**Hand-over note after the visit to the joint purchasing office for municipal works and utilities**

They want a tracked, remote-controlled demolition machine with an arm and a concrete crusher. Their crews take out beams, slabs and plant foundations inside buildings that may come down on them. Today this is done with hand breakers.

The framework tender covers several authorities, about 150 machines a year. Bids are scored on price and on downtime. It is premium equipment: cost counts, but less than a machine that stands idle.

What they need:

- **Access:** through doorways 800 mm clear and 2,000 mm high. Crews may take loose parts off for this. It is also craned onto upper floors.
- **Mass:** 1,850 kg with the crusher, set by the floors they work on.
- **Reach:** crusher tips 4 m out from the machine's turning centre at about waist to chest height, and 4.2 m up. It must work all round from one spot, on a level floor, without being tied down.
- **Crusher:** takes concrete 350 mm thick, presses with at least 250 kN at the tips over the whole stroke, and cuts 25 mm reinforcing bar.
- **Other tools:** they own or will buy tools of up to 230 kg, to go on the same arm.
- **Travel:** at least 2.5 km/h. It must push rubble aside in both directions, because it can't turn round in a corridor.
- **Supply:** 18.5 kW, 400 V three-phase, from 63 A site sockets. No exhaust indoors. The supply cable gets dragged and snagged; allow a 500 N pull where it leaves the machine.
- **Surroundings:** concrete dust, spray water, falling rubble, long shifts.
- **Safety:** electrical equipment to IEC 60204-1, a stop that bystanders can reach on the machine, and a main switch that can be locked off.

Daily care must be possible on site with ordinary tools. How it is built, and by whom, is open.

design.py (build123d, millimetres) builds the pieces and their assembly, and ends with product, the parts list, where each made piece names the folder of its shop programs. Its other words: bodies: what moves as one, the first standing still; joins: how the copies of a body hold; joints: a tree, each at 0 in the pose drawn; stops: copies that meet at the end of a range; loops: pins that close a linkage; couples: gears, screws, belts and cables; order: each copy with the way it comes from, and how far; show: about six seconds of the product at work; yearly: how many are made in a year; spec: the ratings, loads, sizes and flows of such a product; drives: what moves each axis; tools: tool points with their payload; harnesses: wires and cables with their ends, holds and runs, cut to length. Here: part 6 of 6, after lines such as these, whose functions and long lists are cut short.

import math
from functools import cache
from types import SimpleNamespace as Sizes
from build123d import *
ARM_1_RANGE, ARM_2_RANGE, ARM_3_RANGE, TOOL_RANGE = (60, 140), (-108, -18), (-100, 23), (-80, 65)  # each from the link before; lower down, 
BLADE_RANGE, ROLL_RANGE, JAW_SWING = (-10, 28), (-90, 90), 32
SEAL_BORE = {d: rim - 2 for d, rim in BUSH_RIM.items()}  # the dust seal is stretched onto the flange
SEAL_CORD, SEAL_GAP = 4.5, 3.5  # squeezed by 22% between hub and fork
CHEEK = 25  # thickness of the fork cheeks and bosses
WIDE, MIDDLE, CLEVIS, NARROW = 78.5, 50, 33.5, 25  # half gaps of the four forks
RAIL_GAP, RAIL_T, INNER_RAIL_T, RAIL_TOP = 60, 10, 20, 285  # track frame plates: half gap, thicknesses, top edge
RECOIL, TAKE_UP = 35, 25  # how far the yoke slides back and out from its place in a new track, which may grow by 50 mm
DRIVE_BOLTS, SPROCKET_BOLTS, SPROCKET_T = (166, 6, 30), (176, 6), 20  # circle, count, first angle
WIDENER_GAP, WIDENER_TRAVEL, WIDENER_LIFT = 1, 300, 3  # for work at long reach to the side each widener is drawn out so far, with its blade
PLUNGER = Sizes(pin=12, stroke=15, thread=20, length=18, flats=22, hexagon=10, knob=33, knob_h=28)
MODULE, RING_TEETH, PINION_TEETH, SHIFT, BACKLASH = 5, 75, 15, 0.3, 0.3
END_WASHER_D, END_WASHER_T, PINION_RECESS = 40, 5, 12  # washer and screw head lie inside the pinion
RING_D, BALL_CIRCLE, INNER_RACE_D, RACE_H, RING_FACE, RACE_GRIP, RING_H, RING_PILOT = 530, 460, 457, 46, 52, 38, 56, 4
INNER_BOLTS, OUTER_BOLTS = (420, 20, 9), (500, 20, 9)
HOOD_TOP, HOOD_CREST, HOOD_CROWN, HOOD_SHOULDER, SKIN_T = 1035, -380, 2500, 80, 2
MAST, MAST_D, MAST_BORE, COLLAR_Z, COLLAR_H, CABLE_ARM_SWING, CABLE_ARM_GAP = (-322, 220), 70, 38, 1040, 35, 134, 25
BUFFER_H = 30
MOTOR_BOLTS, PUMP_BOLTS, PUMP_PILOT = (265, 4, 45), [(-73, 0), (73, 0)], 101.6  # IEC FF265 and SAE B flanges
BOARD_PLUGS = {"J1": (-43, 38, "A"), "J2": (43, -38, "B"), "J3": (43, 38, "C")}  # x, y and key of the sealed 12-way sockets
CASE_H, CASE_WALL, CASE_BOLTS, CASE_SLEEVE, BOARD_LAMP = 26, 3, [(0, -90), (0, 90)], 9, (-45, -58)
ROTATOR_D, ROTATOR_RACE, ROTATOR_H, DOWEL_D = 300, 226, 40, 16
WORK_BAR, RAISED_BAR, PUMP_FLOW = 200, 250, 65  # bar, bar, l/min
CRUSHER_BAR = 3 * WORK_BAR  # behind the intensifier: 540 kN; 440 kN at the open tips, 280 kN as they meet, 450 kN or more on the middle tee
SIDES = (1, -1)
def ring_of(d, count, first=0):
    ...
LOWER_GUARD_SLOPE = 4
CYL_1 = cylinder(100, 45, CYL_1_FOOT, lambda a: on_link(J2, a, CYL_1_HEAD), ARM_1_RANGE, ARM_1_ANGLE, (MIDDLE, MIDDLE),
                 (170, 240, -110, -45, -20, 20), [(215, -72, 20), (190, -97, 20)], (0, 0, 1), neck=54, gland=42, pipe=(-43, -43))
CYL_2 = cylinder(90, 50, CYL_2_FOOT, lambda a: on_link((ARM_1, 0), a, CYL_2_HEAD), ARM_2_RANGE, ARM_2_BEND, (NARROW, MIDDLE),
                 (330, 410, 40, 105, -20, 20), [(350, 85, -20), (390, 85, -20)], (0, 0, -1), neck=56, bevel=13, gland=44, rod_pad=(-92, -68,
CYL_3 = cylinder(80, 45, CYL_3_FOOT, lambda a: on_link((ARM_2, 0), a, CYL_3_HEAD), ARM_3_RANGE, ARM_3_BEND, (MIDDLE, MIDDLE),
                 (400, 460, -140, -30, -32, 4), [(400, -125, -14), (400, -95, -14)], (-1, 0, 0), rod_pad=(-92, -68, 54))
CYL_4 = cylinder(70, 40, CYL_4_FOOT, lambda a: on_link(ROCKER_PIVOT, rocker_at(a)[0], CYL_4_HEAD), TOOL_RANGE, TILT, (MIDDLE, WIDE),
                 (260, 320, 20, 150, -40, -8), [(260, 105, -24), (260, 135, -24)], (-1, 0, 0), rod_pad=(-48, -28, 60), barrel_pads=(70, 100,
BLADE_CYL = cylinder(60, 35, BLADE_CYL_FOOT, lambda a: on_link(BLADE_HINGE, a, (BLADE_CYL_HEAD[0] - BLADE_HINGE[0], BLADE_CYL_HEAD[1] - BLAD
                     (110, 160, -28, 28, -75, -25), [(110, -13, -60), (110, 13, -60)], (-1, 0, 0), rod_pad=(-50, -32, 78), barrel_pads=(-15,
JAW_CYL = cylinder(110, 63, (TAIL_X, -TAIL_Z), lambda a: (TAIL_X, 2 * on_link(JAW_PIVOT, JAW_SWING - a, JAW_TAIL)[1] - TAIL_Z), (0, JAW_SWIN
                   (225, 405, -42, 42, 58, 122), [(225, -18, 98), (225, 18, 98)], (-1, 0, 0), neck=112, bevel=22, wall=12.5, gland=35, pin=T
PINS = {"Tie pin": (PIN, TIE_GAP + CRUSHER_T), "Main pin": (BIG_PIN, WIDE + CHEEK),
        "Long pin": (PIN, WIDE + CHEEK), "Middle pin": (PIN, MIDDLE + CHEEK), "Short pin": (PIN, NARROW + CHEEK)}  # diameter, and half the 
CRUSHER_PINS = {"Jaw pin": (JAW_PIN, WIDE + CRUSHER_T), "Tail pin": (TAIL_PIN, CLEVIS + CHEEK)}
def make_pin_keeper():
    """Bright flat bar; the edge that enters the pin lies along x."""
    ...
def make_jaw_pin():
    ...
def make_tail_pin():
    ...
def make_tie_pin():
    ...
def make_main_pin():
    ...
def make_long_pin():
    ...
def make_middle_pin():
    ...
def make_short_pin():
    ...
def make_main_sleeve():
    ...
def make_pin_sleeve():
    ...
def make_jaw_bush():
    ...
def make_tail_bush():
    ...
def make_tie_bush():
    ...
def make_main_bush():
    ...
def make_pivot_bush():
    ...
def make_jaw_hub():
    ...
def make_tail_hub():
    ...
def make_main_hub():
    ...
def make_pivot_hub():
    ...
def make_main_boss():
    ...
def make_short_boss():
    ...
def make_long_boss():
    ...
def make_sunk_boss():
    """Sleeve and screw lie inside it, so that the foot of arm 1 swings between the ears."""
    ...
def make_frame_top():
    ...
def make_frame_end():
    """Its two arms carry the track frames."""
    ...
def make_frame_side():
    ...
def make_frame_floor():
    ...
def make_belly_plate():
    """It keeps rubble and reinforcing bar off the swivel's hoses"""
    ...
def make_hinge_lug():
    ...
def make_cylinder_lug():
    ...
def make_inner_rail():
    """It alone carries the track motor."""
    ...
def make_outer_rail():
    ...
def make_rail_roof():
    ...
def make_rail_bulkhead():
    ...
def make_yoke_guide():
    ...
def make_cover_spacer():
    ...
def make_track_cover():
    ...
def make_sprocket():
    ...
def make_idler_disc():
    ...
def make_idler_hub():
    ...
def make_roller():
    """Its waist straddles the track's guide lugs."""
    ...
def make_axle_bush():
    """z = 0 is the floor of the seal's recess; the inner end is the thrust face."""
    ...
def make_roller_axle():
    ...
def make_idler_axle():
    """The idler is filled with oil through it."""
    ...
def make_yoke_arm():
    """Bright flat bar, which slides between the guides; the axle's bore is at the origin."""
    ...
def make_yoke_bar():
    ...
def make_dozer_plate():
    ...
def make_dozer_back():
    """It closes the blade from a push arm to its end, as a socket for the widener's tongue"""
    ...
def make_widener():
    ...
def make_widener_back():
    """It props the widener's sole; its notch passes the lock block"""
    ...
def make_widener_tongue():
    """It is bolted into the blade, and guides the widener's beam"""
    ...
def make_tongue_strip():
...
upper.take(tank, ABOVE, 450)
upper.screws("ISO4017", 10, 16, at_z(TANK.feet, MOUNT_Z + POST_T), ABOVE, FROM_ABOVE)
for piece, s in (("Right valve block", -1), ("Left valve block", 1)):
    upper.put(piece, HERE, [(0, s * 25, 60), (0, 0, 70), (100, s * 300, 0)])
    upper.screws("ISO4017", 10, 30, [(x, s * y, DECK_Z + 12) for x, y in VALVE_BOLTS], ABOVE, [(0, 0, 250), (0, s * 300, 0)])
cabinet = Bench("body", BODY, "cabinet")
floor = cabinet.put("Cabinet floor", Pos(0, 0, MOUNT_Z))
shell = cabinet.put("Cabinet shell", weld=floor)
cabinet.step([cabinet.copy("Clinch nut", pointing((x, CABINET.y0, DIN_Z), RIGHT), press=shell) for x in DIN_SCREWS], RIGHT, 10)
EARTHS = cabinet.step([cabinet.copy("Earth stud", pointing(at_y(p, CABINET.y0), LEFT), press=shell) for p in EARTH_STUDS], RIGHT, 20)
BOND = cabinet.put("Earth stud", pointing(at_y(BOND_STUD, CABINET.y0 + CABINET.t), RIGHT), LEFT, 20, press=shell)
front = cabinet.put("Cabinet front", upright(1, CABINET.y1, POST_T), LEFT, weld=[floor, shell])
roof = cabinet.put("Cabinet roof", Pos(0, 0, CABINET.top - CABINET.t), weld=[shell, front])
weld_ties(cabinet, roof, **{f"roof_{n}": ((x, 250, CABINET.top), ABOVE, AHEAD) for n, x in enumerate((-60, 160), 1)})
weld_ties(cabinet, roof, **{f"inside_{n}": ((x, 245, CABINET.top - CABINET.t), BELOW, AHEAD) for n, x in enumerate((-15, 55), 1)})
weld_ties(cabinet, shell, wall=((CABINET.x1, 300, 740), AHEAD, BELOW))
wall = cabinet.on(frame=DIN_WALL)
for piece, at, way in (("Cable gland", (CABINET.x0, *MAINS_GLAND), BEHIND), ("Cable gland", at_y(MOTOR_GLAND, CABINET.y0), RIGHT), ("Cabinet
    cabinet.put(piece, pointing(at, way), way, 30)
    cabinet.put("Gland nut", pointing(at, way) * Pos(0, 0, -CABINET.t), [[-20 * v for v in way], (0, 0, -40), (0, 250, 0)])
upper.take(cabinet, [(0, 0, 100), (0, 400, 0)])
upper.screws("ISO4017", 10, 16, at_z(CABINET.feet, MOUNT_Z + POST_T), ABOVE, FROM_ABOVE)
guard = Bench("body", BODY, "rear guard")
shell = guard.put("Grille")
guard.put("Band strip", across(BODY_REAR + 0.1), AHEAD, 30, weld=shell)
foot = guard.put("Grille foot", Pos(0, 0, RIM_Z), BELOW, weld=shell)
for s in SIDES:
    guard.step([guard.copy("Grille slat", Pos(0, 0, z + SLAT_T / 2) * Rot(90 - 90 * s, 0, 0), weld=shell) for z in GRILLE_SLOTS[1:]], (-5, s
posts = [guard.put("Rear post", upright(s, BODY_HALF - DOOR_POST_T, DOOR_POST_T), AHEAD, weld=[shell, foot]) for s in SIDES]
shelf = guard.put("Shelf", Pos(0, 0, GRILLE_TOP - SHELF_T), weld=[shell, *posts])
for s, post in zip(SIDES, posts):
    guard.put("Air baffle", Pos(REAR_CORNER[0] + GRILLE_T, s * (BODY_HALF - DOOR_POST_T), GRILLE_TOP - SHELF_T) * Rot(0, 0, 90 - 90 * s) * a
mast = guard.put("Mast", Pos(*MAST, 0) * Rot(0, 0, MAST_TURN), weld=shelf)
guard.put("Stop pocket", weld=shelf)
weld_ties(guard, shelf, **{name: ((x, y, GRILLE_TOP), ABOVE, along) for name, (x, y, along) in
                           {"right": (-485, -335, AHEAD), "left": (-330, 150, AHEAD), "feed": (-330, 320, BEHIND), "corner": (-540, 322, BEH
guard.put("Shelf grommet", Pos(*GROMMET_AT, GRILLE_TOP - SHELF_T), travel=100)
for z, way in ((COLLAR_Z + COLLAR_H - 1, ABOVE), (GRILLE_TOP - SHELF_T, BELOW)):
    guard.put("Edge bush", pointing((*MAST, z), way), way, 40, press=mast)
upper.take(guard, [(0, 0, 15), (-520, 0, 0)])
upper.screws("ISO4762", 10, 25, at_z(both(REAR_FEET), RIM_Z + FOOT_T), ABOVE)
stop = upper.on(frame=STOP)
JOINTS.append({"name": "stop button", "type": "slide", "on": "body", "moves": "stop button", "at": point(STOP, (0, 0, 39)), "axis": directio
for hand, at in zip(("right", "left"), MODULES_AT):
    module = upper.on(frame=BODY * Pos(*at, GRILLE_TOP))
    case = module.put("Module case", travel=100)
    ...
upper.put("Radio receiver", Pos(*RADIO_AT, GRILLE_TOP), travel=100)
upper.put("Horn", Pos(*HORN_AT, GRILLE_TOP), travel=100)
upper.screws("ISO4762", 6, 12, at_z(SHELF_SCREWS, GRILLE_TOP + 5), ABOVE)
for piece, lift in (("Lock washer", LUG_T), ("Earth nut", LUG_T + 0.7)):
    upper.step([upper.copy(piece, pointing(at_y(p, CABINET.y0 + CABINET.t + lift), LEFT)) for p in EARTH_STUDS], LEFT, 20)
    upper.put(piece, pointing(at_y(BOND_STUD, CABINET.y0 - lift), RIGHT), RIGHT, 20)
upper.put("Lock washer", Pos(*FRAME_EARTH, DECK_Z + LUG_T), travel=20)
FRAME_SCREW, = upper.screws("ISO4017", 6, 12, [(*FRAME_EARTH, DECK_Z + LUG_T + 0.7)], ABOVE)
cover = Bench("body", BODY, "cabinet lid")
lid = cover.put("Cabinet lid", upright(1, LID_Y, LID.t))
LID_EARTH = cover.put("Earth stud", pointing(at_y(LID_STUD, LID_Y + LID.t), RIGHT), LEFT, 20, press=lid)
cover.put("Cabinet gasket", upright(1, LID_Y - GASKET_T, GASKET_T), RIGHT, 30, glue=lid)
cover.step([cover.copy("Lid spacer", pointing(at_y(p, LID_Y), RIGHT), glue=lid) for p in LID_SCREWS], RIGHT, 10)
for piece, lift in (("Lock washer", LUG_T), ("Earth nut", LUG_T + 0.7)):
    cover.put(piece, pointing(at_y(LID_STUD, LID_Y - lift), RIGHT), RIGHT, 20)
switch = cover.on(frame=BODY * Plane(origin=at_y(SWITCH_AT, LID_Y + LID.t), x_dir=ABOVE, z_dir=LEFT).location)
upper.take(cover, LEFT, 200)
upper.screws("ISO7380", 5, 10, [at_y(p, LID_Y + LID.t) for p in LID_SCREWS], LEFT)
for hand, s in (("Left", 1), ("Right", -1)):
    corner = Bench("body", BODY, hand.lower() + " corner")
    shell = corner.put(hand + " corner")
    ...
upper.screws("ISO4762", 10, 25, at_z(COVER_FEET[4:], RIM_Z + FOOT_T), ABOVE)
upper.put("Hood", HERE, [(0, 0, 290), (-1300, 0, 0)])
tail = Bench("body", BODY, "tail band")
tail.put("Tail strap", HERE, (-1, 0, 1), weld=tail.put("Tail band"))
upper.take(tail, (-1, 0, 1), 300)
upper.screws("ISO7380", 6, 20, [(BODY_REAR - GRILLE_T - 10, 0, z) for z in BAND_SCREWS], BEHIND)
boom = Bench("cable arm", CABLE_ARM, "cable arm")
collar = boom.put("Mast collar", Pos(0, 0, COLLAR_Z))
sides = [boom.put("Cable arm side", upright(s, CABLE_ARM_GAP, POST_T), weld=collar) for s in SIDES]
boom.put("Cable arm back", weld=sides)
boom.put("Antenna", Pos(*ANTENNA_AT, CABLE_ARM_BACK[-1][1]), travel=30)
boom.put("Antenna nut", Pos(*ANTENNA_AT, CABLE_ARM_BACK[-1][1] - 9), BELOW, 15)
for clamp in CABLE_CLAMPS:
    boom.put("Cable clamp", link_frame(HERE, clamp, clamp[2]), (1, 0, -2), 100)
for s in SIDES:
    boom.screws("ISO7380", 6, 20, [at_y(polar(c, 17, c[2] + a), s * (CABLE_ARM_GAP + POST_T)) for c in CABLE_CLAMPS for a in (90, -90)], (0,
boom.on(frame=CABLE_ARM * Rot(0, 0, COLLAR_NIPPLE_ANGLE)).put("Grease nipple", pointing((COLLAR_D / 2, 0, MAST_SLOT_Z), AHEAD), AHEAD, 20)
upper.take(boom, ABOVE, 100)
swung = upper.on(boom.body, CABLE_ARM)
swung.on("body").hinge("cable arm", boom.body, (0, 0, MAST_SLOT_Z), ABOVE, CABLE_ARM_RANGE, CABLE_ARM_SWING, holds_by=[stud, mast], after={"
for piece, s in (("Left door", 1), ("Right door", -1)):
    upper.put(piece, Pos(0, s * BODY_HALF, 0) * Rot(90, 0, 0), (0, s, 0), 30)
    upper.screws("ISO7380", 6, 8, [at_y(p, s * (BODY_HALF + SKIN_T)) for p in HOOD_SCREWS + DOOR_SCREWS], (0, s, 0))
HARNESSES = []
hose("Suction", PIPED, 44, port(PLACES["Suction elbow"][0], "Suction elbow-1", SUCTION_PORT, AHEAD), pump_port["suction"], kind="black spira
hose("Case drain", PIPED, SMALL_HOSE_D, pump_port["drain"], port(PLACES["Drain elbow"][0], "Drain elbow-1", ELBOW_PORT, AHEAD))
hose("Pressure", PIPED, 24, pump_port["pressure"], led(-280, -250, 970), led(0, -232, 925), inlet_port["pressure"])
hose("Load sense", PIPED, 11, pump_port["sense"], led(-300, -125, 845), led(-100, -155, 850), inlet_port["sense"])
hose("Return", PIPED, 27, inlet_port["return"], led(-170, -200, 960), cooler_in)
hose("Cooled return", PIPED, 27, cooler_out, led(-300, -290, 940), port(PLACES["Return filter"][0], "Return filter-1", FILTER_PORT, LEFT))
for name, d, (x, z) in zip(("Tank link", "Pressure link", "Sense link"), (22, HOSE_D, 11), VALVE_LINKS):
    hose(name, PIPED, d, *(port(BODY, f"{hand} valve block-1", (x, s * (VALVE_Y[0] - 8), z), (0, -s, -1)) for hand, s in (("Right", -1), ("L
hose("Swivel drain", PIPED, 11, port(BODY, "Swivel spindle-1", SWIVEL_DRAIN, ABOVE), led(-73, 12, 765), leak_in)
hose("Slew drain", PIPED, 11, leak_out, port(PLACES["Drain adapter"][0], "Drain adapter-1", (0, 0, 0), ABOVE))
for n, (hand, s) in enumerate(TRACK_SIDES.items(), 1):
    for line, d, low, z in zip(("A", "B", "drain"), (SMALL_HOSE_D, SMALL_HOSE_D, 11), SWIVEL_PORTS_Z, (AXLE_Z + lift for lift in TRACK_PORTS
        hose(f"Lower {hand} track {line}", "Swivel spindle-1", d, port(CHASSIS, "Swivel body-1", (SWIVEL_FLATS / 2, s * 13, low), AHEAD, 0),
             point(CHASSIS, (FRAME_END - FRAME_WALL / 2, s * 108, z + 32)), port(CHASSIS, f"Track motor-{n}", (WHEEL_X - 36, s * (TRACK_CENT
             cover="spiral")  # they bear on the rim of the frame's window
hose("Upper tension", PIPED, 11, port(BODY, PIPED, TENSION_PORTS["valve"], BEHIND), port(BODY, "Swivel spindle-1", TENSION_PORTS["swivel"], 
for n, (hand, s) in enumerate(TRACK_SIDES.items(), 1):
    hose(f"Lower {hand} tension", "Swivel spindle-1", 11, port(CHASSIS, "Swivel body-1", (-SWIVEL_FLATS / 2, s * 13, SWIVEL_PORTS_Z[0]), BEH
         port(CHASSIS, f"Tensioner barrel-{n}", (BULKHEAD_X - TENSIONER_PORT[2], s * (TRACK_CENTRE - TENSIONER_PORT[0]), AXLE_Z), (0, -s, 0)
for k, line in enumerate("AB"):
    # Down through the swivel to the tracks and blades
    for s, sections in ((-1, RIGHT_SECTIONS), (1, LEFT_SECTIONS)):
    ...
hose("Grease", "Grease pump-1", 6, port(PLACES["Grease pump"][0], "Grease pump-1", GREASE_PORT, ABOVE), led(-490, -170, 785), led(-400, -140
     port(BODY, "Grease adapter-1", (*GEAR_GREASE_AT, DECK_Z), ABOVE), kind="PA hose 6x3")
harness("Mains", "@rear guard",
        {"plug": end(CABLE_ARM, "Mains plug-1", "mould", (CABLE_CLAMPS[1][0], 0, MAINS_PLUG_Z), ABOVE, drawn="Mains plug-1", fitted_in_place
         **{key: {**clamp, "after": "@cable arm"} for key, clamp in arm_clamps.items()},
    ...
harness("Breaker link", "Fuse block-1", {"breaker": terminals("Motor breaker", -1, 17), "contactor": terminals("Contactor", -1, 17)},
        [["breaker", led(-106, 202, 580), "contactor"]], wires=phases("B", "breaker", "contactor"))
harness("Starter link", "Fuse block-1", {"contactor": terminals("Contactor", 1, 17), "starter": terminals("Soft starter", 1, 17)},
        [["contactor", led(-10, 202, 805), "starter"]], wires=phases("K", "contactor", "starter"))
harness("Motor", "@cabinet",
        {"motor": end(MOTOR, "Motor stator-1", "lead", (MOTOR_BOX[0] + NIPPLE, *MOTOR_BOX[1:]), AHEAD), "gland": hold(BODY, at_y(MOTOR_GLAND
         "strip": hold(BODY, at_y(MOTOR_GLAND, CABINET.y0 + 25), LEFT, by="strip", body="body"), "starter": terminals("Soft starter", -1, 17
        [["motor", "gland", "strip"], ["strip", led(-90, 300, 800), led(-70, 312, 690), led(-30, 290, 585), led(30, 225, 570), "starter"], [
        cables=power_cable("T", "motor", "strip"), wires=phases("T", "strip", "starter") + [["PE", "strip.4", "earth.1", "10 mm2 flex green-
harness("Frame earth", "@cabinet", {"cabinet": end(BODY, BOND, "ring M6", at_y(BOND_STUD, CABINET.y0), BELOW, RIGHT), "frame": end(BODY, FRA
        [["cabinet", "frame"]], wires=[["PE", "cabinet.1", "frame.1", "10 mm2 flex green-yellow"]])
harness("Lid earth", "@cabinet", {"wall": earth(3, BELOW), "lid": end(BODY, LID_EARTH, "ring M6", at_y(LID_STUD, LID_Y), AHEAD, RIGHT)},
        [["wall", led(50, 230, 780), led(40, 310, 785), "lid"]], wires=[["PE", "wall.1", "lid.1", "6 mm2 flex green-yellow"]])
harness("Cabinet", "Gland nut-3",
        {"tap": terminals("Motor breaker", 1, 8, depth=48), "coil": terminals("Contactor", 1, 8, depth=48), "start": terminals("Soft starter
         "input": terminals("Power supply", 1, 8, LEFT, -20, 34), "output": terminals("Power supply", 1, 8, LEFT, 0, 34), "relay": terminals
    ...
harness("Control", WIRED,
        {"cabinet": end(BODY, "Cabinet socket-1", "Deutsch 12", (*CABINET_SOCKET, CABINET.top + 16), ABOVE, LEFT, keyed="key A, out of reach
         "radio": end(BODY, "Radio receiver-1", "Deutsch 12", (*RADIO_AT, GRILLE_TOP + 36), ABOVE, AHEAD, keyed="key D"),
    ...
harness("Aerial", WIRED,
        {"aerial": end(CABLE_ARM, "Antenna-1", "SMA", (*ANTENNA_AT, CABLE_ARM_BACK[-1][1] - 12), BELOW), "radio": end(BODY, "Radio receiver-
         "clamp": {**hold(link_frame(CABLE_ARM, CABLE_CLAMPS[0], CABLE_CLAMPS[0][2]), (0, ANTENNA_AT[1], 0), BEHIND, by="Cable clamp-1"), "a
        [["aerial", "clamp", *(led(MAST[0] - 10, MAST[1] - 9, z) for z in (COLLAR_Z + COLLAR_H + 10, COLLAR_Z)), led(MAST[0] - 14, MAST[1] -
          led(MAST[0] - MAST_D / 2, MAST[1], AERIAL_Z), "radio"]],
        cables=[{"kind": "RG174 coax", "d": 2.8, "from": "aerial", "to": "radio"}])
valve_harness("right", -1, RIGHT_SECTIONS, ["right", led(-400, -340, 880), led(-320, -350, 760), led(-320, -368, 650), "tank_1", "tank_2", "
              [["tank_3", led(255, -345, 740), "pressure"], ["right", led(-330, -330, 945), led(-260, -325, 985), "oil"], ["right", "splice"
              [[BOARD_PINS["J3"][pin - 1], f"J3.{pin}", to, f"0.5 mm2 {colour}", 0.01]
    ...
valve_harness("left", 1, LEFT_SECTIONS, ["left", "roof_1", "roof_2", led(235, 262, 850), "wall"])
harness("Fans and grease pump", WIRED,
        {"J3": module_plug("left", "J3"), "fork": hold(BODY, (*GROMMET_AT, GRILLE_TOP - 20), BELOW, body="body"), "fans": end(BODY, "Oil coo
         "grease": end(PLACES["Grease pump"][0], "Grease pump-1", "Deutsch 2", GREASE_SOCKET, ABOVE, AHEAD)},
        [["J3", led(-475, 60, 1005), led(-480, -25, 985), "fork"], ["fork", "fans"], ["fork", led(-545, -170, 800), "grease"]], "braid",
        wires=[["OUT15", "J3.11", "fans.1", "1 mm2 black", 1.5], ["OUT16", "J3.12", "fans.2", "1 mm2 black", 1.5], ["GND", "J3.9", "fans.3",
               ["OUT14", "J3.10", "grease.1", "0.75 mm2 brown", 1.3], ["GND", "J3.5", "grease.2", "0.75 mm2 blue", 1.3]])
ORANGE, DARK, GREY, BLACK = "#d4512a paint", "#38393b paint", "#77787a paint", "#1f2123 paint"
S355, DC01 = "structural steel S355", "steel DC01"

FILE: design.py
MADE = {
    (S355, BLACK): ["Frame top", "Frame end", "Frame side", "Frame floor", "Belly plate", "Hinge lug", "Cylinder lug", "Inner rail", "Outer rail", "Rail roof", "Rail bulkhead", "Cover spacer",
                    "Track cover", "Idler disc", "Idler hub", "Yoke arm", "Yoke bar", "Yoke guide", "Holder cheek", "Holder flange", "Link side", "Pivot hub",
                    "Tank shell", "Tank inner side", "Tank outer side", "Tank floor", "Tank boss", "Tank baffle", "Filter flange", "Hatch flange", "Hatch cover"],
    (S355, DARK): ["Dozer plate", "Dozer back", "Widener", "Widener back", "Widener beam", "Widener rib", "Widener tongue", "Tongue strip", "Tongue block", "Lock block",
                   "Push arm", "Push arm web", "Push arm cover", "Dozer gusset", "Crusher flange"],
    (S355, ORANGE): ["Arm 1 side", "Arm 1 doubler", "Arm 1 front", "Arm 1 back", "Arm 2 side", "Arm 2 doubler", "Arm 2 back", "Arm 2 belly", "Arm 3 side", "Arm 3 back", "Arm 3 belly", "Main hub", "Main boss", "Short boss",
                     "Long boss", "Sunk boss", "Tall clamp pad", "Clamp pad", "Coupling bracket", "Rocker", "Rocker web"],
    (S355, "zinc steel"): ["End washer"],
    ("mild steel S235", DARK): ["Grille", "Grille slat", "Grille foot", "Band strip", "Shelf", "Air baffle", "Rear post", "Tail band", "Tail strap", "Stop pocket", "Left corner", "Right corner",
                                "Corner foot", "Corner rib", "Front post", "Mast", "Mast collar", "Cable arm side", "Cable arm back", "Deflector", "Rod guard", "Tie bridge"],
    ("mild steel S235", GREY): ["Upper guard", "Lower guard", "Barrel shield", "Shield cap", "Rod shield", "Wing plate",
                                "Cabinet shell", "Cabinet floor", "Cabinet roof", "Cabinet front", "Cabinet lid"],
    (DC01, ORANGE): ["Hood", "Right door", "Left door"],
    ("cast steel", DARK): ["Baseplate"],
    ("wear steel 450 HB", DARK): ["Wear strip", "Sprocket", "Jaw tie"],
    ("wear steel 450 HB", GREY): ["Upper jaw", "Lower jaw", "Crusher cheek"],
    ("alloy steel 42CrMo4", GREY): ["Jaw hub", "Tail hub"],
    ("alloy steel 42CrMo4", "steel"): [*CRUSHER_PINS, *PINS, "Roller axle", "Idler axle", "Cutter blade"],
    ("steel C45", "zinc steel"): [*SLEEVES.values(), "Pin keeper"],
    ("steel C45", BLACK): ["Roller"],
    ("case-hardening steel 16MnCr5", "steel"): ["Pinion", "Tie bush"],
    ("phosphor bronze", "bronze"): ["Main bush", "Pivot bush", "Axle bush"],
    ("foam", "black rubber"): ["Cabinet gasket"],
    ("rubber NBR", "black rubber"): ["Hatch gasket"],
    ("PA12", "black plastic"): ["Module case", "Module lid"],
    ("FR4", "green"): ["Control board"],
}
PITCH = {5: 0.8, 6: 1, 8: 1.25, 10: 1.5, 12: 1.75, 16: 2, 20: 1.5, 22: 1.5, 32: 1.5}


def threads(d, axis, start, end, points=((0, 0),), male=False, place=HERE):
    k = "xyz".index(axis)
    return [{"male": male, "d": d, "pitch": PITCH[d], "from": point(place, (*p[:k], start, *p[k:])), "to": point(place, (*p[:k], end, *p[k:]))} for p in points]


def bought(name, material, finish, grams, tapped=(), **more):
    return {"bought": name, "material": material, "finish": finish, "grams": grams, **({"threads": tapped} if tapped else {}), **more}


def cylinder_pieces(kind, c, barrel_grams, rod_grams, slope=0):
    def pad(sizes, lean):
        return threads(8, "z", 0, -12, [(x, 0) for x in sizes[:2]], place=Pos(0, 0, sizes[2]) * Rot(0, lean, 0)) if sizes else ()

    def keepers(inward):
        return [hole for s in SIDES for hole in threads(10, "y", s * (CLEVIS + CHEEK), s * CLEVIS, clevis_screws(inward))]

    tapped = (keepers(1), keepers(-1)) if c.fork else (pad(c.barrel_pads, 0), pad(c.rod_pad, slope))
    valve, ends, bar = ("3:1 pressure intensifier, bypass and relief valve", "tempered 42CrMo4 fork", CRUSHER_BAR) if c.fork else ("load-holding valve", "bushed eye", RAISED_BAR)
    name = f"hydraulic cylinder {c.bore}/{c.rod} x {c.stroke} with {valve}, {ends} ends for {c.pin} mm pins, {bar} bar"
    return {kind + " barrel": bought(name, "steel", DARK, barrel_grams, tapped[0]), kind + " rod": bought(name, "steel, hard chromed", "chrome", rod_grams, tapped[1])}


TRACK_DRIVE = "hydraulic track motor 16 cm3 with 30:1 planetary gearbox, spring brake and face seals, 1300 N m at 200 bar"
SLEW_RING = f"four-point ball slewing ring bearing 530 x 56 of 42CrMo4, 75 inner teeth of module 5, {RING_FACE} wide, flanks and roots induction hardened to 55 HRC, two lip seals"
SLEW_MOTOR = "hydraulic orbital motor 315 cm3 with spring brake and crossover relief valves, splined shaft 6 x 28 x 34, 850 N m at 200 bar"
SWIVEL = "hydraulic rotary swivel, 10 passages, 250 bar"
ROTATOR = "tool rotator 300 x 40: sealed ball ring with a spring-loaded friction brake of 300 N m, two stops and two dowels"
MAIN_MOTOR = "short-shaft induction motor for close-coupled pumps, frame 160 with feet and FF265 flange, 18.5 kW, 1470 rpm, 400 V, 35 A"
MAIN_PUMP = f"load-sensing axial piston pump 45 cm3 with power limiter, SAE B flange and B-B keyed shaft, 0 to {PUMP_FLOW} l/min, {RAISED_BAR} bar"
STOP_BUTTON = "emergency stop button 22 mm, 40 mm head, twist release, 2 NC"
MAIN_SWITCH = "door-coupling rotary handle for the motor breaker, 22 mm fixing, with detents, padlockable, IP65"
TENSIONER = f"hydraulic track tensioner {RAM_D}/{RAM_ROD} x {RECOIL + TAKE_UP} with check valve, release screw and gas accumulator, 115 bar precharge"
KNOB = "star knob 40, M8x25 stud, DIN 6336"
INDEX_PLUNGER = f"spring-loaded index plunger M20 x 1.5 with rest position, hardened {PLUNGER.pin} mm pin, {PLUNGER.stroke} mm stroke, 20 to 50 N"
BOUGHT = {
    **cylinder_pieces("Cylinder 1", CYL_1, 17100, 13500),
    **cylinder_pieces("Cylinder 2", CYL_2, 16500, 14500),
    **cylinder_pieces("Cylinder 3", CYL_3, 13500, 11500),
    **cylinder_pieces("Cylinder 4", CYL_4, 12500, 10000),
    **cylinder_pieces("Blade cylinder", BLADE_CYL, 7000, 5500, LOWER_GUARD_SLOPE),
    **cylinder_pieces("Jaw cylinder", JAW_CYL, 31400, 18400),
    "Rubber track": bought("rubber track belt 230 x 72 x 36, with steel cords and cores", "rubber", "black rubber", 46000),

    "Track motor": bought(TRACK_DRIVE, "cast iron", BLACK, 13000, threads(12, "z", 0, 14, ring_of(*DRIVE_BOLTS))),
    "Track hub": bought(TRACK_DRIVE, "steel", BLACK, 10000, threads(12, "z", RAIL_GAP - SPROCKET_T / 2, RAIL_GAP - SPROCKET_T / 2 - 16, ring_of(*SPROCKET_BOLTS, 90))),
    "Tensioner barrel": bought(TENSIONER, "steel", BLACK, 3550, threads(12, "z", 0, 22)),
    "Tensioner ram": bought(TENSIONER, "steel, hard chromed", "chrome", 1280, threads(16, "z", RAM_REACH, RAM_REACH + 20, male=True)),
    "Axle seal": bought("rotary shaft seal 25 x 40 x 7, type AS, nbr", "rubber", "black rubber", 11.8),
    "Oil plug": bought("sealing screw plug M8 with hexagon socket, pre-coated with oil-tight thread lock", "steel", "zinc steel", 2.5, threads(8, "z", 0, -8, male=True)),
    "Blanking plug": bought("push-in blanking plug for a 25 mm hole", "rubber EPDM", "black rubber", 6),
    "Edge bush": bought("cable protection bush for a 38 mm bore, with rounded mouth", "PA6", "black plastic", 9),
    "Jaw bush": bought("hardened steel flanged bush 80 x 90 x 62.5 with grease grooves", "hardened steel", "blackened steel", 680),
    "Tail bush": bought("hardened steel flanged bush 70 x 80 x 30 with grease grooves", "hardened steel", "blackened steel", 305),
    "Jaw shim": bought("shim ring 80 x 100 x 1, steel, DIN 988", "steel strip, cold rolled", "steel", 22.2),
    "Star knob": bought(KNOB, "pa6, glass-filled", "black plastic", 16.5),
    "Knob stud": bought(KNOB, "zinc steel", "zinc steel", 15.3, threads(STAR_KNOB.thread, "z", 0, -STAR_KNOB.stud, male=True)),
    "Plunger body": bought(INDEX_PLUNGER, "stainless steel", "stainless steel", 52, threads(PLUNGER.thread, "z", 0, -PLUNGER.length, male=True)),
    "Plunger pin": bought(INDEX_PLUNGER, "stainless steel, hardened", "stainless steel", 150),
    "Rotator housing": bought(ROTATOR, "steel", BLACK, 8000, threads(12, "z", 0, 28, HOLDER_BOLTS)),
    "Rotator ring": bought(ROTATOR, "steel", BLACK, 6300, threads(12, "z", ROTATOR_H, ROTATOR_H - 28, CRUSHER_BOLTS)),
    "Wedge washer M12": bought("wedge-locking lock washer pair DIN 25201 for M12", "hardened steel", "zinc steel", 3),
    "Wedge washer M16": bought("wedge-locking lock washer pair DIN 25201 for M16", "hardened steel", "zinc steel", 7),
    "Inner race": bought(SLEW_RING, "steel", "blackened steel", 20200),
    "Outer race": bought(SLEW_RING, "steel", "blackened steel", 16000, threads(12, "z", RING_H, RING_H - RACE_H, ring_of(*OUTER_BOLTS))
                         + [hole for s in SIDES for hole in threads(6, "y", s * RING_D / 2, s * (RING_D / 2 - 10), [(0, RING_H / 2)])]),
    "Slew motor": bought(SLEW_MOTOR, "cast iron", BLACK, 14000),
    "Slew shaft": bought(SLEW_MOTOR, "steel", "steel", 2000, threads(10, "z", PINION_RECESS + 0.5, PINION_RECESS + 26)),
    "Swivel body": bought(SWIVEL, "cast iron", BLACK, 9000),
    "Swivel spindle": bought(SWIVEL, "steel", "zinc steel", 11000),
    "Motor stator": bought(MAIN_MOTOR, "cast iron", "#3d5a73 paint", 88000, threads(12, "y", 0, 14, ring_of(*MOTOR_BOLTS))),
    "Motor rotor": bought(MAIN_MOTOR, "steel", "steel", 30000),
    "Motor hub": bought("short jaw coupling hub, size 42, keyed bore 48 H7", "steel", "steel", 1450, threads(8, "z", 47, MOTOR_KEY[1], [(0, MOTOR_KEY[0])])),
    "Coupling spider": bought("jaw coupling spider, size 42, 265 N m", "TPU", "orange plastic", 70),
    "Pump hub": bought("short jaw coupling hub, size 42, bore 25.4 with 6.35 keyway (SAE B-B)", "steel", "steel", 1500, threads(8, "z", 47, PUMP_KEY[1], [(0, PUMP_KEY[0])])),
    "Bell housing": bought("bell housing with foot, IEC FF265 to SAE B", "aluminium", "aluminium", 4200, threads(12, "z", BELL_LENGTH, BELL_LENGTH - 24, PUMP_BOLTS)),
    "Pump case": bought(MAIN_PUMP, "cast iron", BLACK, 18000),
    "Pump shaft": bought(MAIN_PUMP, "steel", "steel", 3500),
    "Rubber mount": bought("rubber buffer mount 50 x 30 M10, stud 18 mm and tapped hole", "rubber and steel", "black rubber", 130, threads(10, "z", 0, -18, male=True) + threads(10, "z", BUFFER_H, BUFFER_H - 14)),
    "Right valve block": bought("proportional valve block, 6 sections, inlet with relief valve and pressure sensor, coils 24 V 0.8 A on a 12-way and a 6-way socket, 250 bar", "cast iron", "zinc steel", 27000),
    "Left valve block": bought("proportional valve block, 4 sections, end plate with 40 bar reducing valve, coils 24 V 0.8 A on a 12-way socket, 250 bar", "cast iron", "zinc steel", 17000),
    "Oil cooler": bought("oil cooler 8 kW with two fans 24 V 36 W and their finger guards", "aluminium", "black paint", 11000),
    "Return filter": bought("tank-top return filter 10 micron, 100 l/min, with bypass and flange gasket", "aluminium", "aluminium", 1400),
    "Breather": bought("filler breather M20 x 1.5 with long neck, splash guard and captive seal", "PA6", "black plastic", 100, threads(20, "z", 0, -11, male=True)),
    "Oil sensor": bought("oil temperature sensor NTC 10 k with low-level float switch, M20 x 1.5 with captive seal", "brass", "brass", 150, threads(20, "z", 0, -11, male=True)),
    "Sight glass": bought("oil sight glass M20 x 1.5 with captive seal", "aluminium", "aluminium", 25, threads(20, "z", 0, -11, male=True)),
    "Drain adapter": bought("straight hose adapter M20 x 1.5 with captive seal", "steel", "zinc steel", 80, threads(20, "z", 0, -11, male=True)),
    "Drain elbow": bought("adjustable elbow hose adapter M20 x 1.5 with captive seal", "steel", "zinc steel", 170, threads(20, "z", 0, -11, male=True)),
    "Grease adapter": bought("straight tube adapter M10 for 6 mm tube", "brass", "brass", 20, threads(10, "z", 0, -10, male=True)),
    "Drain plug": bought("magnetic drain plug M20 x 1.5 with captive seal", "steel", "zinc steel", 65, threads(20, "z", 0, -11, male=True)),
    "Suction elbow": bought("weld-on hose elbow, 32 mm bore", "mild steel S235", BLACK, 650),
    "Shelf grommet": bought("open grommet for a 32 mm hole in 10 mm plate", "rubber EPDM", "black rubber", 5),
    "Grease pump": bought("grease pump 24 V 30 W with 0.5 l reservoir", "aluminium", "grey plastic", 3000),
    "Hose clamp": bought("twin hose clamp DIN 3015-3, 19 mm, with cover plate", "PA6", "black plastic", 70),
    "Tool coupling": bought("flat-face quick coupling ISO 16028, 12 mm, bulkhead M20 x 1.5", "steel", "zinc steel", 750, threads(20, "z", 0, -20, male=True)),
    "Coupling nut": {"bought": "ISO4035 M20x1.5"},
    "Grease nipple": bought("grease nipple M6, DIN 71412 A, straight", "zinc steel", "zinc steel", 3.1, threads(6, "z", -5.5, 0, male=True)),
    **{seal: bought(f"square-section seal ring {SEAL_BORE[d]} x {SEAL_BORE[d] + 2 * SEAL_CORD:g} x {SEAL_CORD}", "rubber NBR", "black rubber", round(0.083 * SEAL_BORE[d], 1)) for d, *_, seal in BEARINGS.values()},
    "Clinch nut": {"bought": "CLINCH M5"},
    "Earth stud": {"bought": "STUD M6x15"},
    "Lock washer": bought("serrated lock washer DIN 6798 A 6.4", "spring steel", "zinc steel", 0.35),
    "Earth nut": {"bought": "ISO4032 M6"},
    "Case sleeve": bought(f"compression limiter 6.6 x {CASE_SLEEVE} x {CASE_H + CASE_WALL}", "steel", "zinc steel", 6),
    "Lid spacer": bought("spacer ring 5.3 x 8 x 2", "steel", "zinc steel", 0.45),
    "Antenna nut": {"bought": "ISO4035 M10"},
    "Case washer": {"bought": "ISO7089 M6"},
    "Light pipe": bought("panel light pipe 3 x 14", "PC", "clear", 0.13),
    **{"Module socket " + key: bought(f"sealed flanged board header, Deutsch DT 12-way, key {key}, IP67", "PA6-GF30", "black plastic", 24) for *_, key in BOARD_PLUGS.values()},
    "DIN rail": bought("DIN rail EN 60715 35 x 7.5", "steel", "zinc steel", 130),
    "Motor breaker": bought("motor circuit breaker and isolator 3-pole 400 V 40 A, with a fused 2 A control tap", "PA6 V0", "grey plastic", 1000),
    "Switch bezel": bought(MAIN_SWITCH, "PA6", "yellow plastic", 35, threads(22, "z", -12, -0.5, male=True)),
    "Switch handle": bought(MAIN_SWITCH, "PA6", "red plastic", 50),
    "Switch nut": bought(MAIN_SWITCH, "PA6", "grey plastic", 2, threads(22, "z", 0, 6)),
    "Contactor": bought("contactor set: line contactor in series with a reversing pair, phase-sequence relay, auxiliary and mirror contacts, 400 V 40 A AC-3, coils 24 V", "PA6 V0", "grey plastic", 1800),
    "Soft starter": bought("soft starter 400 V 18.5 kW 38 A, control 24 V", "PA6 V0", "grey plastic", 1300),
    "Power supply": bought("DIN rail power supply, 400 V two-phase to 24 V 20 A", "aluminium", "aluminium", 1200),
    "Safety relay": bought("two-channel safety relay 24 V with monitored reset, two paths of 8 A", "PA6 V0", "yellow plastic", 200),
    "Fuse block": bought("fused distribution block 24 V, 2 x 7.5 A, with 0 V terminals", "PA6 V0", "grey plastic", 150),
    "Cable gland": bought("cable gland M32 x 1.5 for 20 mm cable, IP68", "PA6", "black plastic", 35, threads(32, "z", 0, -11, male=True)),
    "Gland nut": bought("gland lock nut M32 x 1.5", "PA6", "black plastic", 6, threads(32, "z", 0, -6)),
    "Cabinet socket": bought("sealed bulkhead socket, Deutsch 12-way, key A, 13 A, M32 x 1.5", "PA6", "black plastic", 45, threads(32, "z", 0, -14, male=True)),
    "Radio receiver": bought("industrial radio receiver 2.4 GHz with CAN, a safety stop relay and a start relay, 24 V 3 W", "PA6", "grey plastic", 350),
    "Horn": bought("electronic warning horn 24 V 7 W, 107 dB, IP67, with 2-way Deutsch socket", "PA6", "black plastic", 180),
    "Antenna": bought("stub antenna 2.4 GHz, M10 stud, with coax lead", "PA6", "black plastic", 40, threads(10, "z", 0, -12, male=True)),
    "Work lamp": bought("LED work lamp 24 V 12 W, foot tapped M8", "aluminium", "aluminium", 280, threads(8, "z", 0, 13)),
    "Cable clamp": bought("split cable clamp block for 20 mm cable, with M6 inserts", "PA6", "black plastic", 70, threads(6, "y", -CABLE_ARM_GAP, CABLE_ARM_GAP, [(0, -17), (0, 17)])),
    "Mains plug": bought("mains plug IEC 60309, 400 V 63 A, 3P + E", "PA6", "red plastic", 700),
    "Stop body": bought(STOP_BUTTON, "pa6", "black plastic", 14, threads(22, "z", -13, -0.5, male=True)),
    "Stop head": bought(STOP_BUTTON, "pa6", "red plastic", 14),
    "Stop nut": bought(STOP_BUTTON, "pa6", "grey plastic", 4, threads(22, "z", -SKIN_T - 6, -SKIN_T)),
    "Stop contacts": bought(STOP_BUTTON, "pa6", "grey plastic", 28),
}


def cylinder_drive(joint, name, speed, angle, pulls=False):
    """Oil pressure on the side that lifts or bites, times the lever at one angle; the lever changes over the range, and the brake is the load-holding valve"""
    c = CYLINDERS[name].sizes
    per_bar = math.pi / 4 * (c.bore**2 - pulls * c.rod**2) * c.lever[angle] * 0.95 / 10000  # N m, less 5% for the seals
    rated, peak = (round(per_bar * (CRUSHER_BAR if c.fork else bar), -2) for bar in (WORK_BAR, RAISED_BAR))
    return {"joint": joint, "by": CYLINDERS[name].pair, "rated": rated, "peak": peak, "speed": speed, "brake": True}

def copies(name, piece):
    return [place * piece for place in PLACES[name]]


if __name__ == "__main__":
    assembly = Compound(children=[
        *copies("Frame top", make_frame_top()),  # Frame top
        *copies("Frame end", make_frame_end()),  # Frame end
        *copies("Frame side", make_frame_side()),  # Frame side
        *copies("Frame floor", make_frame_floor()),  # Frame floor
        *copies("Hinge lug", make_hinge_lug()),  # Hinge lug
        *copies("Cylinder lug", make_cylinder_lug()),  # Cylinder lug
        *copies("Dozer plate", make_dozer_plate()),  # Dozer plate
        *copies("Wear strip", make_wear_strip()),  # Wear strip
        *copies("Push arm", make_push_arm()),  # Push arm
        *copies("Push arm web", make_push_arm_web()),  # Push arm web
        *copies("Push arm cover", make_push_arm_cover()),  # Push arm cover
        *copies("Dozer back", make_dozer_back()),  # Dozer back
        *copies("Dozer gusset", make_dozer_gusset()),  # Dozer gusset
        *copies("Pivot hub", make_pivot_hub()),  # Pivot hub
        *copies("Pivot bush", make_pivot_bush()),  # Pivot bush
        *copies("Dust seal", make_dust_seal()),  # Dust seal
        *copies("Grease nipple", make_grease_nipple()),  # Grease nipple
        *copies("Long pin", make_long_pin()),  # Long pin
        *copies("Pin sleeve", make_pin_sleeve()),  # Pin sleeve
        *copies("Wedge washer M12", make_wedge_washer_m12()),  # Wedge washer M12
        *copies("Blade cylinder barrel", make_blade_cylinder_barrel()),  # Blade cylinder barrel
        *copies("Blade cylinder rod", make_blade_cylinder_rod()),  # Blade cylinder rod
        *copies("Short pin", make_short_pin()),  # Short pin
        *copies("Middle pin", make_middle_pin()),  # Middle pin
        *copies("Lower guard", make_lower_guard()),  # Lower guard
        *copies("Upper guard", make_upper_guard()),  # Upper guard
        *copies("Widener", make_widener()),  # Widener
        *copies("Widener tongue", make_widener_tongue()),  # Widener tongue
        *copies("Widener rib", make_widener_rib()),  # Widener rib
        *copies("Widener back", make_widener_back()),  # Widener back
        *copies("Widener beam", make_widener_beam()),  # Widener beam
        *copies("Tongue strip", make_tongue_strip()),  # Tongue strip
        *copies("Tongue block", make_tongue_block()),  # Tongue block
        *copies("Lock block", make_lock_block()),  # Lock block
        *copies("Plunger body", make_plunger_body()),  # Plunger body
        *copies("Plunger pin", make_plunger_pin()),  # Plunger pin
        *copies("Inner rail", make_inner_rail()),  # Inner rail
        *copies("Rail roof", make_rail_roof()),  # Rail roof
        *copies("Rail bulkhead", make_rail_bulkhead()),  # Rail bulkhead
        *copies("Outer rail", make_outer_rail()),  # Outer rail
        *copies("Yoke guide", make_yoke_guide()),  # Yoke guide
        *copies("Cover spacer", make_cover_spacer()),  # Cover spacer
        *copies("Track motor", make_track_motor()),  # Track motor
        *copies("Track hub", make_track_hub()),  # Track hub
        *copies("Sprocket", make_sprocket()),  # Sprocket
        *copies("Idler hub", make_idler_hub()),  # Idler hub
        *copies("Idler disc", make_idler_disc()),  # Idler disc
        *copies("Axle bush", make_axle_bush()),  # Axle bush
        *copies("Idler axle", make_idler_axle()),  # Idler axle
        *copies("Axle seal", make_axle_seal()),  # Axle seal
        *copies("Oil plug", make_oil_plug()),  # Oil plug
        *copies("Yoke arm", make_yoke_arm()),  # Yoke arm
        *copies("Yoke bar", make_yoke_bar()),  # Yoke bar
        *copies("Tensioner barrel", make_tensioner_barrel()),  # Tensioner barrel
        *copies("Tensioner ram", make_tensioner_ram()),  # Tensioner ram
        *copies("Roller", make_roller()),  # Roller
        *copies("Roller axle", make_roller_axle()),  # Roller axle
        *copies("Rubber track", make_rubber_track()),  # Rubber track
        *copies("Track cover", make_track_cover()),  # Track cover
        *copies("Inner race", make_inner_race()),  # Inner race
        *copies("Outer race", make_outer_race()),  # Outer race
        *copies("Baseplate", make_baseplate()),  # Baseplate
        *copies("Blanking plug", make_blanking_plug()),  # Blanking plug
        *copies("Grease adapter", make_grease_adapter()),  # Grease adapter
        *copies("Swivel body", make_swivel_body()),  # Swivel body
        *copies("Swivel spindle", make_swivel_spindle()),  # Swivel spindle
        *copies("Belly plate", make_belly_plate()),  # Belly plate
        *copies("Slew motor", make_slew_motor()),  # Slew motor
        *copies("Slew shaft", make_slew_shaft()),  # Slew shaft
        *copies("Pinion", make_pinion()),  # Pinion
        *copies("End washer", make_end_washer()),  # End washer
        *copies("Arm 1 side", make_arm_1_side()),  # Arm 1 side
        *copies("Arm 1 front", make_arm_1_front()),  # Arm 1 front
        *copies("Arm 1 back", make_arm_1_back()),  # Arm 1 back
        *copies("Arm 1 doubler", make_arm_1_doubler()),  # Arm 1 doubler
        *copies("Main hub", make_main_hub()),  # Main hub
        *copies("Short boss", make_short_boss()),  # Short boss
        *copies("Sunk boss", make_sunk_boss()),  # Sunk boss
        *copies("Tall clamp pad", make_tall_clamp_pad()),  # Tall clamp pad
        *copies("Main bush", make_main_bush()),  # Main bush
        *copies("Main dust seal", make_main_dust_seal()),  # Main dust seal
        *copies("Main pin", make_main_pin()),  # Main pin
        *copies("Main sleeve", make_main_sleeve()),  # Main sleeve
        *copies("Wedge washer M16", make_wedge_washer_m16()),  # Wedge washer M16
        *copies("Cylinder 1 barrel", make_cylinder_1_barrel()),  # Cylinder 1 barrel
        *copies("Cylinder 1 rod", make_cylinder_1_rod()),  # Cylinder 1 rod
        *copies("Arm 2 side", make_arm_2_side()),  # Arm 2 side
        *copies("Arm 2 doubler", make_arm_2_doubler()),  # Arm 2 doubler
        *copies("Arm 2 back", make_arm_2_back()),  # Arm 2 back
        *copies("Arm 2 belly", make_arm_2_belly()),  # Arm 2 belly
        *copies("Main boss", make_main_boss()),  # Main boss
        *copies("Long boss", make_long_boss()),  # Long boss
        *copies("Clamp pad", make_clamp_pad()),  # Clamp pad
        *copies("Wing plate", make_wing_plate()),  # Wing plate
        *copies("Coupling bracket", make_coupling_bracket()),  # Coupling bracket
        *copies("Cylinder 2 barrel", make_cylinder_2_barrel()),  # Cylinder 2 barrel
        *copies("Cylinder 2 rod", make_cylinder_2_rod()),  # Cylinder 2 rod
        *copies("Rod guard", make_rod_guard()),  # Rod guard
        *copies("Arm 3 side", make_arm_3_side()),  # Arm 3 side
        *copies("Arm 3 back", make_arm_3_back()),  # Arm 3 back
        *copies("Arm 3 belly", make_arm_3_belly()),  # Arm 3 belly
        *copies("Cylinder 3 barrel", make_cylinder_3_barrel()),  # Cylinder 3 barrel
        *copies("Cylinder 3 rod", make_cylinder_3_rod()),  # Cylinder 3 rod
        *copies("Holder flange", make_holder_flange()),  # Holder flange
        *copies("Holder cheek", make_holder_cheek()),  # Holder cheek
        *copies("Link side", make_link_side()),  # Link side
        *copies("Rocker web", make_rocker_web()),  # Rocker web
        *copies("Rocker", make_rocker()),  # Rocker
        *copies("Cylinder 4 barrel", make_cylinder_4_barrel()),  # Cylinder 4 barrel
        *copies("Cylinder 4 rod", make_cylinder_4_rod()),  # Cylinder 4 rod
        *copies("Barrel shield", make_barrel_shield()),  # Barrel shield
        *copies("Shield cap", make_shield_cap()),  # Shield cap
        *copies("Rod shield", make_rod_shield()),  # Rod shield
        *copies("Deflector", make_deflector()),  # Deflector
        *copies("Hose clamp", make_hose_clamp()),  # Hose clamp
        *copies("Tool coupling", make_tool_coupling()),  # Tool coupling
        *copies("Coupling nut", make_coupling_nut()),  # Coupling nut
        *copies("Upper jaw", make_upper_jaw()),  # Upper jaw
        *copies("Tail hub", make_tail_hub()),  # Tail hub
        *copies("Jaw hub", make_jaw_hub()),  # Jaw hub
        *copies("Tail bush", make_tail_bush()),  # Tail bush
        *copies("Tail dust seal", make_tail_dust_seal()),  # Tail dust seal
        *copies("Jaw bush", make_jaw_bush()),  # Jaw bush
        *copies("Jaw shim", make_jaw_shim()),  # Jaw shim
        *copies("Jaw dust seal", make_jaw_dust_seal()),  # Jaw dust seal
        *copies("Tie bush", make_tie_bush()),  # Tie bush
        *copies("Cutter blade", make_cutter_blade()),  # Cutter blade
        *copies("Lower jaw", make_lower_jaw()),  # Lower jaw
        *copies("Jaw tie", make_jaw_tie()),  # Jaw tie

        *copies("Tie pin", make_tie_pin()),  # Tie pin
        *copies("Jaw cylinder barrel", make_jaw_cylinder_barrel()),  # Jaw cylinder barrel
        *copies("Jaw cylinder rod", make_jaw_cylinder_rod()),  # Jaw cylinder rod
        *copies("Tail pin", make_tail_pin()),  # Tail pin
        *copies("Pin keeper", make_pin_keeper()),  # Pin keeper
        *copies("Crusher flange", make_crusher_flange()),  # Crusher flange
        *copies("Crusher cheek", make_crusher_cheek()),  # Crusher cheek
        *copies("Rotator housing", make_rotator_housing()),  # Rotator housing
        *copies("Rotator ring", make_rotator_ring()),  # Rotator ring
        *copies("Jaw pin", make_jaw_pin()),  # Jaw pin
        *copies("Rubber mount", make_rubber_mount()),  # Rubber mount
        *copies("Motor stator", make_motor_stator()),  # Motor stator
        *copies("Motor rotor", make_motor_rotor()),  # Motor rotor
        *copies("Motor hub", make_motor_hub()),  # Motor hub
        *copies("Coupling spider", make_coupling_spider()),  # Coupling spider
        *copies("Bell housing", make_bell_housing()),  # Bell housing
        *copies("Pump case", make_pump_case()),  # Pump case
        *copies("Pump shaft", make_pump_shaft()),  # Pump shaft
        *copies("Pump hub", make_pump_hub()),  # Pump hub
        *copies("Grease pump", make_grease_pump()),  # Grease pump
        *copies("Oil cooler", make_oil_cooler()),  # Oil cooler
        *copies("Tank floor", make_tank_floor()),  # Tank floor
        *copies("Tank baffle", make_tank_baffle()),  # Tank baffle
        *copies("Tank shell", make_tank_shell()),  # Tank shell
        *copies("Tank inner side", make_tank_inner_side()),  # Tank inner side
        *copies("Tank outer side", make_tank_outer_side()),  # Tank outer side
        *copies("Filter flange", make_filter_flange()),  # Filter flange
        *copies("Hatch flange", make_hatch_flange()),  # Hatch flange
        *copies("Tank boss", make_tank_boss()),  # Tank boss
        *copies("Suction elbow", make_suction_elbow()),  # Suction elbow
        *copies("Tie bridge", make_tie_bridge()),  # Tie bridge
        *copies("Breather", make_breather()),  # Breather
        *copies("Oil sensor", make_oil_sensor()),  # Oil sensor
        *copies("Sight glass", make_sight_glass()),  # Sight glass
        *copies("Drain elbow", make_drain_elbow()),  # Drain elbow
        *copies("Drain adapter", make_drain_adapter()),  # Drain adapter
        *copies("Drain plug", make_drain_plug()),  # Drain plug
        *copies("Hatch gasket", make_hatch_gasket()),  # Hatch gasket
        *copies("Hatch cover", make_hatch_cover()),  # Hatch cover
        *copies("Return filter", make_return_filter()),  # Return filter
        *copies("Right valve block", make_right_valve_block()),  # Right valve block
        *copies("Left valve block", make_left_valve_block()),  # Left valve block
        *copies("Cabinet floor", make_cabinet_floor()),  # Cabinet floor
        *copies("Cabinet shell", make_cabinet_shell()),  # Cabinet shell
        *copies("Clinch nut", make_clinch_nut()),  # Clinch nut
        *copies("Earth stud", make_earth_stud()),  # Earth stud
        *copies("Cabinet front", make_cabinet_front()),  # Cabinet front
        *copies("Cabinet roof", make_cabinet_roof()),  # Cabinet roof
        *copies("DIN rail", make_din_rail()),  # DIN rail
        *copies("Power supply", make_power_supply()),  # Power supply
        *copies("Safety relay", make_safety_relay()),  # Safety relay
        *copies("Fuse block", make_fuse_block()),  # Fuse block
        *copies("Soft starter", make_soft_starter()),  # Soft starter
        *copies("Contactor", make_contactor()),  # Contactor
        *copies("Motor breaker", make_motor_breaker()),  # Motor breaker
        *copies("Cable gland", make_cable_gland()),  # Cable gland
        *copies("Gland nut", make_gland_nut()),  # Gland nut
        *copies("Cabinet socket", make_cabinet_socket()),  # Cabinet socket
        *copies("Grille", make_grille()),  # Grille
        *copies("Band strip", make_band_strip()),  # Band strip
        *copies("Grille foot", make_grille_foot()),  # Grille foot
        *copies("Grille slat", make_grille_slat()),  # Grille slat
        *copies("Rear post", make_rear_post()),  # Rear post
        *copies("Shelf", make_shelf()),  # Shelf
        *copies("Air baffle", make_air_baffle()),  # Air baffle
        *copies("Mast", make_mast()),  # Mast
        *copies("Stop pocket", make_stop_pocket()),  # Stop pocket
        *copies("Shelf grommet", make_shelf_grommet()),  # Shelf grommet
        *copies("Edge bush", make_edge_bush()),  # Edge bush
        *copies("Stop body", make_stop_body()),  # Stop body
        *copies("Stop head", make_stop_head()),  # Stop head
        *copies("Stop nut", make_stop_nut()),  # Stop nut
        *copies("Stop contacts", make_stop_contacts()),  # Stop contacts
        *copies("Module case", make_module_case()),  # Module case
        *copies("Control board", make_control_board()),  # Control board
        *copies("Module socket A", make_module_socket()),  # Module socket A
        *copies("Module socket B", make_module_socket()),  # Module socket B
        *copies("Module socket C", make_module_socket()),  # Module socket C
        *copies("Module lid", make_module_lid()),  # Module lid
        *copies("Light pipe", make_light_pipe()),  # Light pipe
        *copies("Case sleeve", make_case_sleeve()),  # Case sleeve
        *copies("Case washer", make_case_washer()),  # Case washer
        *copies("Radio receiver", make_radio_receiver()),  # Radio receiver
        *copies("Horn", make_horn()),  # Horn
        *copies("Lock washer", make_lock_washer()),  # Lock washer
        *copies("Earth nut", make_earth_nut()),  # Earth nut
        *copies("Cabinet lid", make_cabinet_lid()),  # Cabinet lid
        *copies("Cabinet gasket", make_cabinet_gasket()),  # Cabinet gasket
        *copies("Lid spacer", make_lid_spacer()),  # Lid spacer
        *copies("Switch bezel", make_switch_bezel()),  # Switch bezel
        *copies("Switch handle", make_switch_handle()),  # Switch handle
        *copies("Switch nut", make_switch_nut()),  # Switch nut
        *copies("Left corner", make_left_corner()),  # Left corner
        *copies("Corner foot", make_corner_foot()),  # Corner foot
        *copies("Corner rib", make_corner_rib()),  # Corner rib
        *copies("Front post", make_front_post()),  # Front post
        *copies("Work lamp", make_work_lamp()),  # Work lamp
        *copies("Right corner", make_right_corner()),  # Right corner
        *copies("Hood", make_hood()),  # Hood
        *copies("Tail band", make_tail_band()),  # Tail band
        *copies("Tail strap", make_tail_strap()),  # Tail strap
        *copies("Mast collar", make_mast_collar()),  # Mast collar
        *copies("Cable arm side", make_cable_arm_side()),  # Cable arm side
        *copies("Cable arm back", make_cable_arm_back()),  # Cable arm back
        *copies("Antenna", make_antenna()),  # Antenna
        *copies("Antenna nut", make_antenna_nut()),  # Antenna nut
        *copies("Cable clamp", make_cable_clamp()),  # Cable clamp
        *copies("Knob stud", make_knob_stud()),  # Knob stud
        *copies("Star knob", make_star_knob()),  # Star knob
        *copies("Left door", make_left_door()),  # Left door
        *copies("Right door", make_right_door()),  # Right door
        *copies("Mains plug", make_mains_plug()),  # Mains plug
        *copies("Board screw 2.9x9.5", screw("TAPPING", 2.9, 9.5)),  # Board screw 2.9x9.5
        *copies("Button screw M5x10", screw("ISO7380", 5, 10)),  # Button screw M5x10
        *copies("Button screw M6x20", screw("ISO7380", 6, 20)),  # Button screw M6x20
        *copies("Button screw M6x8", screw("ISO7380", 6, 8)),  # Button screw M6x8
        *copies("Button screw M8x12", screw("ISO7380", 8, 12)),  # Button screw M8x12
        *copies("Button screw M8x20", screw("ISO7380", 8, 20)),  # Button screw M8x20
        *copies("Cap screw M10x25", screw("ISO4762", 10, 25)),  # Cap screw M10x25
        *copies("Cap screw M10x30", screw("ISO4762", 10, 30)),  # Cap screw M10x30
        *copies("Cap screw M10x45", screw("ISO4762", 10, 45)),  # Cap screw M10x45
        *copies("Cap screw M12x30", screw("ISO4762", 12, 30)),  # Cap screw M12x30
        *copies("Cap screw M12x35", screw("ISO4762", 12, 35)),  # Cap screw M12x35
        *copies("Cap screw M12x40", screw("ISO4762", 12, 40)),  # Cap screw M12x40
        *copies("Cap screw M12x45", screw("ISO4762", 12, 45)),  # Cap screw M12x45
        *copies("Cap screw M12x55", screw("ISO4762", 12, 55)),  # Cap screw M12x55
        *copies("Cap screw M6x12", screw("ISO4762", 6, 12)),  # Cap screw M6x12
        *copies("Cap screw M6x35", screw("ISO4762", 6, 35)),  # Cap screw M6x35
        *copies("Cap screw M8x16", screw("ISO4762", 8, 16)),  # Cap screw M8x16
        *copies("Hex bolt M10x16", screw("ISO4017", 10, 16)),  # Hex bolt M10x16
        *copies("Hex bolt M10x20", screw("ISO4017", 10, 20)),  # Hex bolt M10x20
        *copies("Hex bolt M10x25", screw("ISO4017", 10, 25)),  # Hex bolt M10x25
        *copies("Hex bolt M10x30", screw("ISO4017", 10, 30)),  # Hex bolt M10x30
        *copies("Hex bolt M12x30", screw("ISO4017", 12, 30)),  # Hex bolt M12x30
        *copies("Hex bolt M12x35", screw("ISO4017", 12, 35)),  # Hex bolt M12x35
        *copies("Hex bolt M12x40", screw("ISO4017", 12, 40)),  # Hex bolt M12x40
        *copies("Hex bolt M16x40", screw("ISO4017", 16, 40)),  # Hex bolt M16x40
        *copies("Hex bolt M6x12", screw("ISO4017", 6, 12)),  # Hex bolt M6x12
        *copies("Hex bolt M6x16", screw("ISO4017", 6, 16)),  # Hex bolt M6x16
        *copies("Hex bolt M8x16", screw("ISO4017", 8, 16)),  # Hex bolt M8x16
        *copies("Hex bolt M8x50", screw("ISO4017", 8, 50)),  # Hex bolt M8x50
        *copies("Hex bolt M8x80", screw("ISO4017", 8, 80)),  # Hex bolt M8x80
        *copies("Set screw M8x16", screw("ISO4026", 8, 16)),  # Set screw M8x16
    ])

product = {
    "name": "Tracked demolition robot with concrete crusher",
    "yearly": 150,

    "pieces": {**{name: {"folder": name.lower().replace(" ", "_"), "material": material, "finish": finish} for (material, finish), names in MADE.items() for name in names if name in PLACES}, **BOUGHT, **SCREWS},
    "bodies": BODIES,
    "joins": JOINS,
    "joints": JOINTS,
    "stops": STOPS,
    "loops": LOOPS,
    "couples": [{"follows": "slew pinion", "drive": "slew", "ratio": -RING_TEETH / PINION_TEETH, "between": ["Pinion-1", "Inner race-1"]},
                *[{"follows": hand + " idler", "drive": hand + " track", "between": [f"Idler disc-{n}", f"Sprocket-{n}"], "belt": f"Rubber track-{n}"} for n, hand in enumerate(TRACK_SIDES, 1)]],
    "drives": [{"joint": "slew", "by": ["Slew motor-1", "Slew shaft-1"], "rated": 4000, "peak": 5000, "speed": 36, "brake": True},
               # The arm is rated at full level reach, where its load is greatest; both jaws together when shut, each biting with half of it; the blades on the ground
               cylinder_drive("arm 1", "cylinder 1", 25, ARM_1_RANGE[0], pulls=True), cylinder_drive("arm 2", "cylinder 2", 25, -ARM_1_RANGE[0]),
               cylinder_drive("arm 3", "cylinder 3", 35, 0), cylinder_drive("tool tilt", "cylinder 4", 50, 0, pulls=True),
               cylinder_drive("upper jaw", "jaw cylinder", 12, JAW_SWING), *[cylinder_drive(name, name + " cylinder", 14, 0) for name in BLADE_ENDS],
               *[{"joint": hand + " track", "by": [f"Track motor-{n}", f"Track hub-{n}"], "rated": 1300, "peak": 1600, "speed": 310, "brake": True} for n, hand in enumerate(TRACK_SIDES, 1)],
               {"joint": "pump drive", "by": ["Motor stator-1", "Motor rotor-1"], "rated": 120, "peak": 280, "speed": 8820}],
    "tools": [{"on": "Holder flange-1", "at": point(CRUSHER, (0, 0, 0)), "payload_kg": 230}],
    "harnesses": HARNESSES,
    "order": ORDER,
    "show": [{"move": {**dict.fromkeys(BLADE_ENDS, WIDENER_LIFT), **dict.fromkeys(WIDENERS.values(), PLUNGER.stroke)}, "seconds": 0.2},
             {"move": dict.fromkeys(WIDENERS, WIDENER_TRAVEL), "seconds": 0.6},
             {"move": dict.fromkeys([*BLADE_ENDS, *WIDENERS.values()], 0), "seconds": 0.2},
             {"move": {"slew": -50, "arm 1": -45, "arm 2": 15, "arm 3": -35, "tool tilt": 45}, "seconds": 2},
             {"move": {"upper jaw": JAW_SWING}, "seconds": 1},
             {"move": {"upper jaw": 0}, "seconds": 0.8},
             {"move": {"slew": 0, "arm 1": 0, "arm 2": 0, "arm 3": 0, "tool tilt": 0, "front blade": 24, "rear blade": 24}, "seconds": 1.7},
             {"move": {"left track": 180, "right track": 180}, "seconds": 1}],
    # On level ground the crusher has its full reach all round with the wideners drawn out. With them pushed in, as drawn for close and overhead work, it is rated for 3.3 m to the side
    "spec": {"grams": 1850000, "volts": 400, "watts": 18500,
             "loads": [{"on": "Widener-1", "newtons": 13000, "way": ABOVE}, {"on": "Cable arm side-1", "newtons": 500, "way": BELOW}]},
}
